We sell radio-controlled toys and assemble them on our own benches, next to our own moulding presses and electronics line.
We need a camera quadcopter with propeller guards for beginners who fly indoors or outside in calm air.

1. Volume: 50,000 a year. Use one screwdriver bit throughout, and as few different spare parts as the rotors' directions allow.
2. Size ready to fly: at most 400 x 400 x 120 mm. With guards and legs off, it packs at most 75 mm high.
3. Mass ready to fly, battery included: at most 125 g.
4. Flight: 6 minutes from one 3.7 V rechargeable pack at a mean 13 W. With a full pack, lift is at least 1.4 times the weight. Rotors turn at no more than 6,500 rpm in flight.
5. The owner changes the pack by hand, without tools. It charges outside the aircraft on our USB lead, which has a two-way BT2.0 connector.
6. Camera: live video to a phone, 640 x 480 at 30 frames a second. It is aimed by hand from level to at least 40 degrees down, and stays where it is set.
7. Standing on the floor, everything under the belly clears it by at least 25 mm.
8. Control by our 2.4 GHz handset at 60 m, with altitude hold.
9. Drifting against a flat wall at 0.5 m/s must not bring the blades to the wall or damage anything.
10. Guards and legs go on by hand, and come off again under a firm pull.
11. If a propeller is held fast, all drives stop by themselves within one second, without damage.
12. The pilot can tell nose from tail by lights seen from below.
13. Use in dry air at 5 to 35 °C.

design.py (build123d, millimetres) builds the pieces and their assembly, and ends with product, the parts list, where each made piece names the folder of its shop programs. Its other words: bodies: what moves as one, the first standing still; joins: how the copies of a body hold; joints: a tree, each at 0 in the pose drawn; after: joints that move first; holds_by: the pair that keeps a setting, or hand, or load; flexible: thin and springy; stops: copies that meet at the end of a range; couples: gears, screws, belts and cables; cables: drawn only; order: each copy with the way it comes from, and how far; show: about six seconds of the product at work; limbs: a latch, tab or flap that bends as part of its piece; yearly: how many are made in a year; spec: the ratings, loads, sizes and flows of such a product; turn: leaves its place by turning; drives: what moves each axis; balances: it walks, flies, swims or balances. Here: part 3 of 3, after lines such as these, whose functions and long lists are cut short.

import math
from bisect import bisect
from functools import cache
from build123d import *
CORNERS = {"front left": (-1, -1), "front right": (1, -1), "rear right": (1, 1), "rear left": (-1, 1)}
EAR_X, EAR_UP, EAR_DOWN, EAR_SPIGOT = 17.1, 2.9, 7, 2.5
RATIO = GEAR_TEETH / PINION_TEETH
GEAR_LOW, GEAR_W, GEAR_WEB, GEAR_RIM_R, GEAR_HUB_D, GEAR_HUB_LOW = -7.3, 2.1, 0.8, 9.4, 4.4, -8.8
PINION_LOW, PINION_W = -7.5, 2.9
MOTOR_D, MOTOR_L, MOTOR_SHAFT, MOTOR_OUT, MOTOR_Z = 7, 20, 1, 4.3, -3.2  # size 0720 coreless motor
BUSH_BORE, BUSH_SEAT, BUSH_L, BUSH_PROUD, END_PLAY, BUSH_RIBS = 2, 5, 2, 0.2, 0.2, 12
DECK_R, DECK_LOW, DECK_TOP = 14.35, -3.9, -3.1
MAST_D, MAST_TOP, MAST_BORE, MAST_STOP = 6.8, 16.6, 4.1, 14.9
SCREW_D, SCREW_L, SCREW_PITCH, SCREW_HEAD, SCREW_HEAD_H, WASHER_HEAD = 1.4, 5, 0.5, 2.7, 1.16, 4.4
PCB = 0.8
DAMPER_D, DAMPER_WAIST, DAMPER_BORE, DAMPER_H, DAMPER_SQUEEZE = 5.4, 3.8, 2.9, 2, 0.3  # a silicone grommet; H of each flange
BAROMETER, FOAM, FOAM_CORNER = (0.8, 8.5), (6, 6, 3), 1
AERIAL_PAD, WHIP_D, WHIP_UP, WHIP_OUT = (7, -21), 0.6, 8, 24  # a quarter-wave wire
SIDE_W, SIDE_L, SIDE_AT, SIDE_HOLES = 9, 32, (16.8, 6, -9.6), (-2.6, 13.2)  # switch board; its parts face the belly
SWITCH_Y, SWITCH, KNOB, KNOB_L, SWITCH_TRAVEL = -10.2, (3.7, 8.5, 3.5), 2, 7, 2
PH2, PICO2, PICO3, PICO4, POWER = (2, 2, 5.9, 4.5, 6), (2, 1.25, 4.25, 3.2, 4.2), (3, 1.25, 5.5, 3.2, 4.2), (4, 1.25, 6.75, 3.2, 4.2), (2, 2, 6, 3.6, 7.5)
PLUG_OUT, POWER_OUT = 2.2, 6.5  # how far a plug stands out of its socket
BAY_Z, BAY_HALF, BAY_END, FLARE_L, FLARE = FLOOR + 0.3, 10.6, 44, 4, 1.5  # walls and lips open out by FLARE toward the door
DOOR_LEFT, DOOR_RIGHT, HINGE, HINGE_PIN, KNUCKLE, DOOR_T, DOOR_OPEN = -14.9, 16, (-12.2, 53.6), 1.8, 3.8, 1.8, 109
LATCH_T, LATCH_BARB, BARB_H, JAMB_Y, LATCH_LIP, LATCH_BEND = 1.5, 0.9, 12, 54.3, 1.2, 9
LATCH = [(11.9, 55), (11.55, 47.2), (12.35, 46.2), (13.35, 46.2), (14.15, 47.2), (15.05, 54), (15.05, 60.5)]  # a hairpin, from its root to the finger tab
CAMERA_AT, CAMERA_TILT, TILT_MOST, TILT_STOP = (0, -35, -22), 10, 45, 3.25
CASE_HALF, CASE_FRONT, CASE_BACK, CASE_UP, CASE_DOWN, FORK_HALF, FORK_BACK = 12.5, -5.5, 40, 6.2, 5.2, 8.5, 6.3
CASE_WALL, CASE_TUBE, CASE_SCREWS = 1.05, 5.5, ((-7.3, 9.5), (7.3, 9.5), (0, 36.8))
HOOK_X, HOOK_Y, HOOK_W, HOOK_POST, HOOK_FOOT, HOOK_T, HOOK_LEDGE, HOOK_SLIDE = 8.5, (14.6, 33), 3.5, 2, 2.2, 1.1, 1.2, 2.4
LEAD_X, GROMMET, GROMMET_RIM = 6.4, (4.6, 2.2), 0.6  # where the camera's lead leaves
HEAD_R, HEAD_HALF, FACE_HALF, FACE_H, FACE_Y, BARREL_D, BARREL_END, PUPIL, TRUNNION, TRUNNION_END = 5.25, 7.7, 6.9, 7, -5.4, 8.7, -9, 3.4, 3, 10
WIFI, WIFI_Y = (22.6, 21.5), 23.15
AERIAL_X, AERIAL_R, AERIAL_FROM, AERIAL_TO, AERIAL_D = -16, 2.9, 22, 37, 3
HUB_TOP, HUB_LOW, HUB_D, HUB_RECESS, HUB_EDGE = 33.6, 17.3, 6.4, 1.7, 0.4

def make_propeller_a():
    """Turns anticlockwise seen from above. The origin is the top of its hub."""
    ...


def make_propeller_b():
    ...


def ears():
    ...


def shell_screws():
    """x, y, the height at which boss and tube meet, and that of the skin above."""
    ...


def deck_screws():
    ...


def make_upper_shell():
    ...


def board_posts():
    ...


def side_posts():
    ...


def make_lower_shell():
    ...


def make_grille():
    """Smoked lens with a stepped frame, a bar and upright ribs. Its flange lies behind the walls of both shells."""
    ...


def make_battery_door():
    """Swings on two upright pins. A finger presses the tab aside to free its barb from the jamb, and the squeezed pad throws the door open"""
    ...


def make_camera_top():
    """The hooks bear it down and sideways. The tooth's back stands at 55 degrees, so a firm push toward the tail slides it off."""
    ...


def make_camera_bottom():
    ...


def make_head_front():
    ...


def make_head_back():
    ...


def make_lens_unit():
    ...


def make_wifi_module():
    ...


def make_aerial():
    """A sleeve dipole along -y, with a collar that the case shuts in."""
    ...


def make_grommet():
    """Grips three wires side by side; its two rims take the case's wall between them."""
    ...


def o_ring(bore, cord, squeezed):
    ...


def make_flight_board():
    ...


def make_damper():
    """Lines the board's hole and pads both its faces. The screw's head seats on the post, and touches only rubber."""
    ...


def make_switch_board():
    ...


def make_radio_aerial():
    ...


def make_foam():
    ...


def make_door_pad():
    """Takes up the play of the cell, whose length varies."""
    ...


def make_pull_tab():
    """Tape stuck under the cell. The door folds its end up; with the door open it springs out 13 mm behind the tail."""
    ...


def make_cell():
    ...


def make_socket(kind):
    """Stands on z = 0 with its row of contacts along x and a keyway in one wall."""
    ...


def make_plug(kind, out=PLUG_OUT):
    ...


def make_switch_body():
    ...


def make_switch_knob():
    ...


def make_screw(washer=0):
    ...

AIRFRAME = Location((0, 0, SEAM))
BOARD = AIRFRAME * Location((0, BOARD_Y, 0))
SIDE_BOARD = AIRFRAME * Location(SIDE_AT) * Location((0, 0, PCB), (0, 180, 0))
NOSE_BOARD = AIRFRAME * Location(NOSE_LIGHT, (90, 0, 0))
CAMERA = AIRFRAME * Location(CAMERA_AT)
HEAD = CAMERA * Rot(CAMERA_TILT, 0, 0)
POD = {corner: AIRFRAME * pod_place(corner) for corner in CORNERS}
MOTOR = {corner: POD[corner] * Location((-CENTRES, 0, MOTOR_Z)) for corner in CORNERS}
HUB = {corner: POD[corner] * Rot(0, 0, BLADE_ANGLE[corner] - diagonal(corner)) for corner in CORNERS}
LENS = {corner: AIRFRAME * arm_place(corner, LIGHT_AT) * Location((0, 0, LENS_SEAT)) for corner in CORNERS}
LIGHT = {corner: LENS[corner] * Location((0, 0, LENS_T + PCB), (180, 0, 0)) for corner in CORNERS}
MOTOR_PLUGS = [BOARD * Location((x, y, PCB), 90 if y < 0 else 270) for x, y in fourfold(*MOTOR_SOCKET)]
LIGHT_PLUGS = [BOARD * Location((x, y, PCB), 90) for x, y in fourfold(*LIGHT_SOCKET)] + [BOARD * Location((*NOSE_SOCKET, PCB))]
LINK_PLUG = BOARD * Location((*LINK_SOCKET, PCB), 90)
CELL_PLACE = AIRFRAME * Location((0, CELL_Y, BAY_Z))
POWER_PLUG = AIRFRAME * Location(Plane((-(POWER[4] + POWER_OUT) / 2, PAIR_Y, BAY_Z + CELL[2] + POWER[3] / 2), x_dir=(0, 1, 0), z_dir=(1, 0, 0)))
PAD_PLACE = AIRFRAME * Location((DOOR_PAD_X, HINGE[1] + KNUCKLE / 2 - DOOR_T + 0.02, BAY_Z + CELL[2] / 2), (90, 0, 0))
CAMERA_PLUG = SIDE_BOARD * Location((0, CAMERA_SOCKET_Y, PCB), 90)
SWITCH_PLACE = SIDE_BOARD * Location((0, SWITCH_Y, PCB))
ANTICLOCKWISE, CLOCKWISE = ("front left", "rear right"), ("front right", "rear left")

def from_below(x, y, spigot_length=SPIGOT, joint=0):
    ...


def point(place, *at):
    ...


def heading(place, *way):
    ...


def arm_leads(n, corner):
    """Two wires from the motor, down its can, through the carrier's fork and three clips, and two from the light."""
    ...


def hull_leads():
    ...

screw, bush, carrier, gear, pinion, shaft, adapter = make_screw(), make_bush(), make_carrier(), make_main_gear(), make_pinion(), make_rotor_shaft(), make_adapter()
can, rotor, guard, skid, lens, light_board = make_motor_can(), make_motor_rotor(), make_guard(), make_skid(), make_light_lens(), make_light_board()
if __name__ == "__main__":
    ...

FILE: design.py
    propeller_a, propeller_b, damper, friction_ring = make_propeller_a(), make_propeller_b(), make_damper(), o_ring(TRUNNION, 1, FORK_HALF - HEAD_HALF)
    motor_socket, motor_plug, light_socket, light_plug = make_socket(PH2), make_plug(PH2), make_socket(PICO2), make_plug(PICO2)
    washer_screw = make_screw(WASHER_HEAD)
    assembly = Compound(children=[
        AIRFRAME * make_lower_shell(),  # Lower shell-1
        AIRFRAME * make_upper_shell(),  # Upper shell-1
        AIRFRAME * make_grille(),  # Nose grille-1
        AIRFRAME * make_battery_door(),  # Battery door-1
        PAD_PLACE * make_door_pad(),  # Door pad-1
        *[AIRFRAME * from_below(x, y, joint=joint) * screw for x, y, joint, _ in shell_screws()],  # Shell screw
        *[AIRFRAME * from_below(x, y, EAR_SPIGOT) * screw for x, y in ears()],  # Shell screw
        *[POD[c] * carrier for c in CORNERS],  # Drive carrier
        *[POD[c] * Pos(x, y, DECK_TOP) * screw for c in CORNERS for x, y in deck_screws()],  # Carrier screw
        *[POD[c] * Pos(0, 0, DECK_LOW - BUSH_PROUD) * bush for c in CORNERS],  # Bush
        *[POD[c] * Pos(0, 0, MAST_TOP + BUSH_PROUD - BUSH_L) * bush for c in CORNERS],  # Bush
        *[MOTOR[c] * can for c in ANTICLOCKWISE],  # Motor can A
        *[MOTOR[c] * rotor for c in ANTICLOCKWISE],  # Motor rotor A
        *[MOTOR[c] * can for c in CLOCKWISE],  # Motor can B
        *[MOTOR[c] * rotor for c in CLOCKWISE],  # Motor rotor B
        *[MOTOR[c] * Pos(0, 0, PINION_LOW - MOTOR_Z) * pinion for c in CORNERS],  # Pinion
        *[POD[c] * gear for c in CORNERS],  # Main gear
        *[POD[c] * Pos(0, 0, GEAR_HUB_LOW) * shaft for c in CORNERS],  # Rotor shaft
        *[HUB[c] * adapter for c in CORNERS],  # Hub adapter
        *[HUB[c] * Pos(0, 0, HUB_TOP) * propeller_a for c in ANTICLOCKWISE],  # Propeller A
        *[HUB[c] * Pos(0, 0, HUB_TOP) * propeller_b for c in CLOCKWISE],  # Propeller B
        *[HUB[c] * Pos(0, 0, HUB_TOP - HUB_RECESS) * screw for c in CORNERS],  # Hub screw
        *[POD[c] * guard for c in CORNERS],  # Guard
        *[AIRFRAME * Rot(0, 0, angle) * skid for angle in (0, 180)],  # Skid
        *[LENS[c] * lens for c in CORNERS],  # Light lens
        *[place * light_board for place in (LIGHT["front left"], LIGHT["front right"], NOSE_BOARD)],  # White light board
        *[place * light_board for place in (LIGHT["rear right"], LIGHT["rear left"])],  # Red light board
        BOARD * make_flight_board(),  # Flight board-1
        *[AIRFRAME * Pos(x, y, 0) * damper for x, y in board_posts()],  # Board damper
        *[AIRFRAME * Pos(x, y, PCB + DAMPER_H - DAMPER_SQUEEZE) * washer_screw for x, y in board_posts()],  # Damper screw
        *[AIRFRAME * Pos(x, y, SIDE_AT[2] + PCB) * screw for x, y in side_posts()],  # Board screw
        BOARD * Pos(*BAROMETER, PCB) * make_foam(),  # Barometer foam-1
        BOARD * Pos(*AERIAL_PAD, PCB) * make_radio_aerial(),  # Radio aerial-1
        *[place * motor_socket for place in MOTOR_PLUGS],  # Motor socket
        *[place * motor_plug for place in MOTOR_PLUGS],  # Motor plug
        *[place * light_socket for place in LIGHT_PLUGS],  # Light socket
        *[place * light_plug for place in LIGHT_PLUGS],  # Light plug
        LINK_PLUG * make_socket(PICO4),  # Link socket-1
        LINK_PLUG * make_plug(PICO4),  # Link plug-1
        POWER_PLUG * make_socket(POWER),  # Battery socket-1
        POWER_PLUG * make_plug(POWER, POWER_OUT),  # Battery plug-1
        CELL_PLACE * make_cell(),  # Battery-1
        CELL_PLACE * make_pull_tab(),  # Pull tab-1
        SIDE_BOARD * make_switch_board(),  # Switch board-1
        SWITCH_PLACE * make_switch_body(),  # Power switch-1
        SWITCH_PLACE * Pos(0, -SWITCH_TRAVEL / 2, 0) * make_switch_knob(),  # Switch knob-1
        CAMERA_PLUG * make_socket(PICO3),  # Camera socket-1
        CAMERA_PLUG * make_plug(PICO3),  # Camera plug-1
        CAMERA * make_camera_top(),  # Camera top-1
        CAMERA * make_camera_bottom(),  # Camera bottom-1
        *[CAMERA * from_below(x, y) * screw for x, y in CASE_SCREWS],  # Camera screw
        CAMERA * Pos(0, WIFI_Y, 0) * make_wifi_module(),  # Video module-1
        CAMERA * Pos(AERIAL_X, AERIAL_FROM, 0) * make_aerial(),  # Video aerial-1
        CAMERA * Pos(LEAD_X, CASE_BACK - CASE_WALL / 2, 0) * make_grommet(),  # Lead grommet-1
        HEAD * make_head_front(),  # Head front-1
        HEAD * make_head_back(),  # Head back-1
        HEAD * make_lens_unit(),  # Lens unit-1
        *[HEAD * Location((s * (HEAD_HALF + FORK_HALF) / 2, 0, 0), (0, 90, 0)) * friction_ring for s in (1, -1)],  # Friction ring
    ])


# ---------------------------------------------------------------- the product
def copies(name, last, first=1):
    return [f"{name}-{n}" for n in range(first, last + 1)]


def put(names, way=(0, 0, 1), travel=30):
    return {"put": [names] if isinstance(names, str) else names, "from": list(way), "travel": travel}


def made(folder, material, finish):
    return {"folder": folder, "material": material, "finish": finish}


def bought(name, grams, finish, material):
    return {"bought": name, "grams": grams, "finish": finish, "material": material}


def drive_steps(n, corner):
    return [
        {"group": f"spindle {n}", "steps": [{"put": [f"Rotor shaft-{n}"]}, put(f"Main gear-{n}", DOWN, 8)]},
        {"group": f"motor {n}", "steps": [{"put": MOTOR_PARTS[corner]}, put(f"Pinion-{n}", DOWN, 6)]},
        {"group": f"drive {n}", "steps": [
            {"put": [f"Drive carrier-{n}"]}, put(f"Bush-{n}", DOWN, 5), put(f"Bush-{n + 4}", UP, 5),
            put(f"@spindle {n}", DOWN, 35), put(f"Hub adapter-{n}", UP, 12), put(f"@motor {n}", UP, 25)]},
    ]


UP, DOWN, AFT = (0, 0, 1), (0, 0, -1), (0, 1, 0)
NUMBERED = list(enumerate(CORNERS, 1))
HAND = {"front left": "A-1", "rear right": "A-2", "front right": "B-1", "rear left": "B-2"}
PROPELLER = {corner: f"Propeller {hand}" for corner, hand in HAND.items()}
MOTOR_PARTS = {corner: [f"Motor can {hand}", f"Motor rotor {hand}"] for corner, hand in HAND.items()}
LIGHT_BOARDS = copies("White light board", 2) + copies("Red light board", 2)
SPIN = {corner: [0, 0, 1 if corner in ANTICLOCKWISE else -1] for corner in CORNERS}
SOCKETS = [*copies("Motor socket", 4), *copies("Light socket", 5), "Link socket-1"]
PLUGS = [name.replace("socket", "plug") for name in SOCKETS]
TAPPING = {"bought": f"TAPPING {SCREW_D}x{SCREW_L}", "finish": "zinc steel"}
# A motor's sense is given as seen from its shaft's end. The shaft points down and the mesh reverses it, so its propeller turns in that same sense seen from above.
MOTOR_NAME = "coreless brushed DC motor 0720, 3.7 V 6 W, 52000 rpm, 1.2 mN m, 0.6 ohm"
MOTOR_A, MOTOR_B = f"{MOTOR_NAME}, CCW (white plus, black minus)", f"{MOTOR_NAME}, CW (red plus, blue minus)"
SWITCH_NAME = "slide switch SS-12D00, 6 V 0.5 A"
GREY, DARK, BLACK = "#6e7a87 plastic", "#46484c plastic", "#202022 plastic"


def turn_rotors(turns):
    return {f"{corner} rotor": 360 * turns for corner in CORNERS}


product = {
    "name": "Toy camera quadcopter with propeller guards",
    "yearly": 50000,
    "balances": True,  # it flies
    "pieces": {
        "Lower shell": made("lower_shell", "PP", DARK),
        "Upper shell": made("upper_shell", "PP", GREY),
        "Nose grille": made("grille", "PC", "#3a3d42 plastic"),
        "Battery door": made("battery_door", "ABS", DARK),
        "Drive carrier": made("carrier", "PA6", BLACK),
        "Bush": made("bush", "sintered bronze", "bronze"),
        "Pinion": made("pinion", "acetal (POM)", "white plastic"),
        "Main gear": made("main_gear", "PA6", "white plastic"),
        "Rotor shaft": made("rotor_shaft", "stainless steel 304", "stainless steel"),
        "Hub adapter": made("adapter", "PA6", BLACK),
        "Propeller A": made("propeller_a", "PP", "#55555a plastic"),
        "Propeller B": made("propeller_b", "PP", "#55555a plastic"),
        "Guard": made("guard", "PP", BLACK),
        "Skid": made("skid", "PP", BLACK),
        "Light lens": made("light_lens", "PC", "clear"),
        "Camera top": made("camera_top", "ABS", BLACK),
        "Camera bottom": made("camera_bottom", "ABS", BLACK),
        "Head front": made("head_front", "ABS", "#303236 plastic"),
        "Head back": made("head_back", "ABS", "#303236 plastic"),
        "Flight board": made("flight_board", "FR4", "green plastic"),
        "Switch board": made("switch_board", "FR4", "green plastic"),
        "White light board": made("white_light_board", "FR4", "white plastic"),
        "Red light board": made("red_light_board", "FR4", "white plastic"),
        "Barometer foam": made("foam", "foam", "black foam"),
        "Door pad": made("door_pad", "foam", "black foam"),
        "Shell screw": TAPPING, "Carrier screw": TAPPING, "Board screw": TAPPING, "Camera screw": TAPPING, "Hub screw": TAPPING,
        "Damper screw": {**bought(f"washer-head tapping screw PWA {SCREW_D} x {SCREW_L}", 0.13, "zinc steel", "steel"),
                         "threads": [{"male": True, "d": SCREW_D, "pitch": -SCREW_PITCH, "from": [0, 0, 0], "to": [0, 0, -SCREW_L]}]},
        # on these the board rings at about 300 Hz, under the motors' 450 to 600 Hz; the gyro's own filter cuts the rotors' 80 to 220 Hz
        "Board damper": bought("silicone damping grommet for flight boards, 30 Shore A", 0.07, "black rubber", "silicone"),
        "Friction ring": {"bought": f"ORING {TRUNNION}x1", "finish": "black rubber"},
        "Motor can A": bought(MOTOR_A, 2.95, "nickel", "steel"),
        "Motor rotor A": bought(MOTOR_A, 0.15, "stainless steel", "steel"),
        "Motor can B": bought(MOTOR_B, 2.95, "nickel", "steel"),
        "Motor rotor B": bought(MOTOR_B, 0.15, "stainless steel", "steel"),
        "Battery": bought("lithium polymer battery 802040, 3.7 V 0.38 Ah 25C, with protection board and thermistor", 11, "aluminium", "aluminium"),  # a pouch of laminated foil
        "Pull tab": {**bought("self-adhesive PET pull tab, 8 x 0.1", 0.04, "red plastic", "PET"), "flexible": True},
        "Power switch": bought(SWITCH_NAME, 0.25, "nickel", "steel"),
        "Switch knob": bought(SWITCH_NAME, 0.05, GREY, "PA6"),
        "Motor socket": bought("JST PH header B2B-PH-K, 2 ways, 2 A", 0.1, "white plastic", "PA6"),
        "Motor plug": bought("JST PH plug PHR-2, 2 ways, 2 A", 0.08, "white plastic", "PA6"),
        "Light socket": bought("PicoBlade header 53047-0210, 2 ways, 1 A", 0.05, "white plastic", "PA6"),
        "Light plug": bought("PicoBlade plug 51021-0200, 2 ways, 1 A", 0.03, "white plastic", "PA6"),
        "Link socket": bought("PicoBlade header 53047-0410, 4 ways, 1 A", 0.08, "white plastic", "PA6"),
        "Link plug": bought("PicoBlade plug 51021-0400, 4 ways, 1 A", 0.05, "white plastic", "PA6"),
        "Camera socket": bought("PicoBlade header 53047-0310, 3 ways, 1 A", 0.06, "white plastic", "PA6"),
        "Camera plug": bought("PicoBlade plug 51021-0300, 3 ways, 1 A", 0.04, "white plastic", "PA6"),
        "Battery socket": bought("BT2.0 in-line battery socket, 2 ways, 9 A", 0.25, "white plastic", "PA6"),
        "Battery plug": bought("BT2.0 battery plug, 2 ways, 9 A", 0.2, "white plastic", "PA6"),
        "Radio aerial": bought("wire antenna 2.4 GHz, 31 mm", 0.03, "white plastic", "copper"),
        "Video module": bought("Wi-Fi video module 2.4 GHz, 3.7 V 0.9 W", 1.6, "green plastic", "FR4"),
        "Video aerial": bought("sleeve antenna 2.4 GHz", 0.3, BLACK, "PVC"),
        "Lead grommet": bought("strain-relief grommet for a flat lead of 3 wires, panel 1 mm", 0.03, "black rubber", "rubber"),
        "Lens unit": bought("VGA camera module 640 x 480, 30 frames a second, with lens", 0.3, "black plastic", "PC"),
    },
    "bodies": {
        "airframe": ["Lower shell-1"],
        **{f"{c} rotor": [f"Main gear-{n}", f"Rotor shaft-{n}", f"Hub adapter-{n}", PROPELLER[c], f"Hub screw-{n}"] for n, c in NUMBERED},
        **{f"{c} motor": [MOTOR_PARTS[c][1], f"Pinion-{n}"] for n, c in NUMBERED},
        "camera head": ["Head front-1", "Head back-1", "Lens unit-1", *copies("Friction ring", 2)],
        "door": ["Battery door-1", "Door pad-1"],
        "switch knob": ["Switch knob-1"],
    },
    "joins": [
        *[[f"Bush-{b}", f"Drive carrier-{n}", "press"] for n, _ in NUMBERED for b in (n, n + 4)],
        *[[f"{name}-{n}", f"Rotor shaft-{n}", "press"] for n, _ in NUMBERED for name in ("Main gear", "Hub adapter")],
        *[[part, f"{name}-{n}", "press"] for n, c in NUMBERED for part, name in zip(MOTOR_PARTS[c], ("Drive carrier", "Pinion"))],
        *[[name, "Lower shell-1", "press"] for name in LIGHT_BOARDS],
        # sloping barbs: a guard goes in with about 5 N and a skid's peg with 10; a pull of 15 to 30 N takes either out
        *[[f"Guard-{n}", f"Drive carrier-{n}", "snap"] for n, _ in NUMBERED],
        *[[name, "Lower shell-1", "snap"] for name in copies("Skid", 2)],
        *[[name, "Flight board-1", "solder"] for name in (*SOCKETS, "Radio aerial-1")],
        *[[name, "Switch board-1", "solder"] for name in ("Power switch-1", "Camera socket-1")],
        # plugs hold by their sprung contacts and detents, not by a tight housing
        *[[name.replace("socket", "plug"), name, "press"] for name in (*SOCKETS, "Battery socket-1", "Camera socket-1")],
        ["Barometer foam-1", "Flight board-1", "glue"],
        ["Door pad-1", "Battery door-1", "glue"],
        ["Pull tab-1", "Battery-1", "glue"],
        ["Battery socket-1", "Battery-1", "rests"],  # on its lead, tucked in over the cell
        ["Head back-1", "Head front-1", "glue"],  # solvent cement on the seam
        ["Camera top-1", "Lower shell-1", "snap"],  # about 8 N along the belly
    ],
    "joints": [
        *[{"name": f"{c} rotor", "type": "hinge", "on": "airframe", "moves": f"{c} rotor", "at": point(POD[c], 0, 0, MAST_TOP / 2), "axis": SPIN[c]} for c in CORNERS],
        *[{"name": f"{c} motor", "type": "hinge", "on": "airframe", "moves": f"{c} motor", "at": point(MOTOR[c], 0, 0, MOTOR_L / 2), "axis": SPIN[c]} for c in CORNERS],
        {"name": "camera tilt", "type": "hinge", "on": "airframe", "moves": "camera head", "at": point(CAMERA, 0, 0, 0), "axis": [1, 0, 0],
         "range": [-CAMERA_TILT, TILT_MOST - CAMERA_TILT], "holds_by": ["Friction ring-1", "Camera bottom-1"]},
        {"name": "door", "type": "hinge", "on": "airframe", "moves": "door", "at": point(AIRFRAME, *HINGE, BAY_Z / 2), "axis": [0, 0, 1],
         "range": [0, DOOR_OPEN], "after": {"latch": LATCH_BEND}, "holds_by": "hand"},
        {"name": "power switch", "type": "slide", "on": "airframe", "moves": "switch knob", "at": point(SWITCH_PLACE, 0, 0, SWITCH[2] / 2), "axis": [0, 1, 0],
         "range": [0, SWITCH_TRAVEL], "holds_by": ["Switch knob-1", "Power switch-1"]},
    ],
    "stops": [
        {"joint": "camera tilt", "at": -CAMERA_TILT, "between": ["Head back-1", "Camera bottom-1"]},
        {"joint": "camera tilt", "at": TILT_MOST - CAMERA_TILT, "between": ["Head back-1", "Camera top-1"]},
        {"joint": "door", "at": DOOR_OPEN, "between": ["Battery door-1", "Lower shell-1"]},
    ],
    "limbs": [{"name": "latch", "of": "Battery door-1", "box": [[LATCH[3][0] - 0.3, LATCH[4][1], BAY_Z], [DOOR_RIGHT + 2, LATCH[-1][1] + 1, 0]],
               "at": [*LATCH[4], BAY_Z / 2], "axis": [0, 0, 1], "range": [0, LATCH_BEND]}],
    "couples": [{"follows": f"{c} motor", "drive": f"{c} rotor", "ratio": -RATIO, "between": [f"Pinion-{n}", f"Main gear-{n}"]} for n, c in NUMBERED],
    # 0.75 mN m lasting and 1.2 at peak from the motor, through 5.5 : 1 at 90 per cent.
    # Hover takes 3.3 mN m at 5,000 rpm; a full cell gives 5.6 mN m at 6,500 rpm, and lift of 1.6 times the weight.
    "drives": [{"joint": f"{c} rotor", "by": MOTOR_PARTS[c], "rated": 0.0037, "peak": 0.006, "speed": 39000, "brake": False} for c in CORNERS],
    # Rails
    #   VBAT  3.7 V from the cell, 3.5 A in hover and 8.4 A at the current limit: battery lead and board lead (22 AWG) to J1, then the four motors
    #   VSW   3.7 V, 0.4 A, behind the resettable fuse F1 (0.75 A) and the power switch: link lead to J11, then regulator, lights and camera
    #   +3V0  3.0 V from U5, 40 mA: processor U1, gyro and accelerometer U2, barometer U3, radio U4
    # Loads
    #   motors, 1.8 A each at full throttle: low-side MOSFETs Q1 to Q4 with freewheel diodes, leads (28 AWG) along the arms to J2 to J5.
    #     A blocked one would draw 5.3 A, so U1 reads each motor's shunt and holds its mean current to 2 A; 0.3 s at that limit under half duty stops all four
    #   lights, 16 to 19 mA each: MOSFET Q5, leads to J6 to J10
    #   camera, 0.25 A: its lead to the socket in the belly; the middle wire brings the phone's commands to U1
    #   stop: the handset's button or a lost link turns Q1 to Q4 off; so do their pull-downs when the switch is off
    "cables": [wire for n, c in enumerate(CORNERS) for wire in arm_leads(n, c)] + hull_leads(),

    "order": [
        *[step for n, c in NUMBERED for step in drive_steps(n, c)],
        {"group": "flight board", "steps": [{"put": ["Flight board-1"]}, put(SOCKETS, UP, 10), put(["Barometer foam-1", "Radio aerial-1"], UP, 10), put(copies("Board damper", 4), UP, 10)]},
        {"group": "switch board", "steps": [{"put": ["Switch board-1"]}, put(["Power switch-1", "Switch knob-1"], DOWN, 10), put("Camera socket-1", DOWN, 10)]},
        {"group": "head", "steps": [
            {"put": ["Head front-1"]}, put("Lens unit-1", heading(HEAD, 0, 1, 0), 12), put("Head back-1", heading(HEAD, 0, 1, 0), 8),
            put("Friction ring-1", (1, 0, 0), 6), put("Friction ring-2", (-1, 0, 0), 6)]},
        {"group": "camera", "steps": [
            {"put": ["Camera bottom-1"]}, put(["Video module-1", "Video aerial-1", "Lead grommet-1"], UP, 10), put("@head", UP, 15), put("Camera top-1", UP, 15), put(copies("Camera screw", 3), DOWN, 12)]},
        {"group": "door", "steps": [{"put": ["Battery door-1"]}, put("Door pad-1", (0, -1, 0), 10)]},
        {"group": "battery", "steps": [{"put": ["Battery-1"]}, put("Pull tab-1", DOWN, 20), put("Battery socket-1", UP, 10), put("Battery plug-1", (1, 0, 0), 10)]},
        {"put": ["Lower shell-1"]},
        put(copies("Light lens", 4)),
        put(copies("White light board", 3) + copies("Red light board", 2)),
        put("Nose grille-1"),
        *[put(f"@drive {n}") for n, _ in NUMBERED],
        put(copies("Carrier screw", 8)),
        put("@switch board"),
        put(copies("Board screw", 2)),
        put("@flight board"),
        put(copies("Damper screw", 4)),
        put(PLUGS, UP, 15),  # and all leads are pressed into their clips
        put("@battery", AFT, 55),  # the buyer mates the plugs outside and slides them in with the cell, last and through the open door
        {**put("@door"), "turn": {"at": point(AIRFRAME, *HINGE, 0), "axis": list(UP), "angle": 90}},
        put("Upper shell-1", UP, 45),
        put(copies("Shell screw", 17), DOWN, 25),
        {"put": ["@camera"], "path": [[0, HOOK_SLIDE, 0], [0, 0, -15]]},
        put("Camera plug-1", DOWN, 15),
        put(list(PROPELLER.values()), UP, 20),
        put(copies("Hub screw", 4), UP, 10),  # they bear only the lift: the adapter's flats carry the torque
        put(copies("Skid", 2), DOWN, 12),
        *[put(f"Guard-{n}", heading(POD[c], 1, 0, 0), 15) for n, c in NUMBERED],
    ],
    "show": [
        {"light": True, "seconds": 0.5},
        {"move": {"camera tilt": 30}, "seconds": 1},
        {"move": turn_rotors(2), "seconds": 1.2},
        {"move": turn_rotors(10), "seconds": 2.3, "steady": True},
        {"move": {**turn_rotors(13), "camera tilt": 0}, "seconds": 1},
    ],
    "spec": {"size": [360, 360, 105], "grams": 110, "volts": 3.7, "watts": 13, "run_hours": 0.1, "rpm": 6500, "use": "toy"},
}
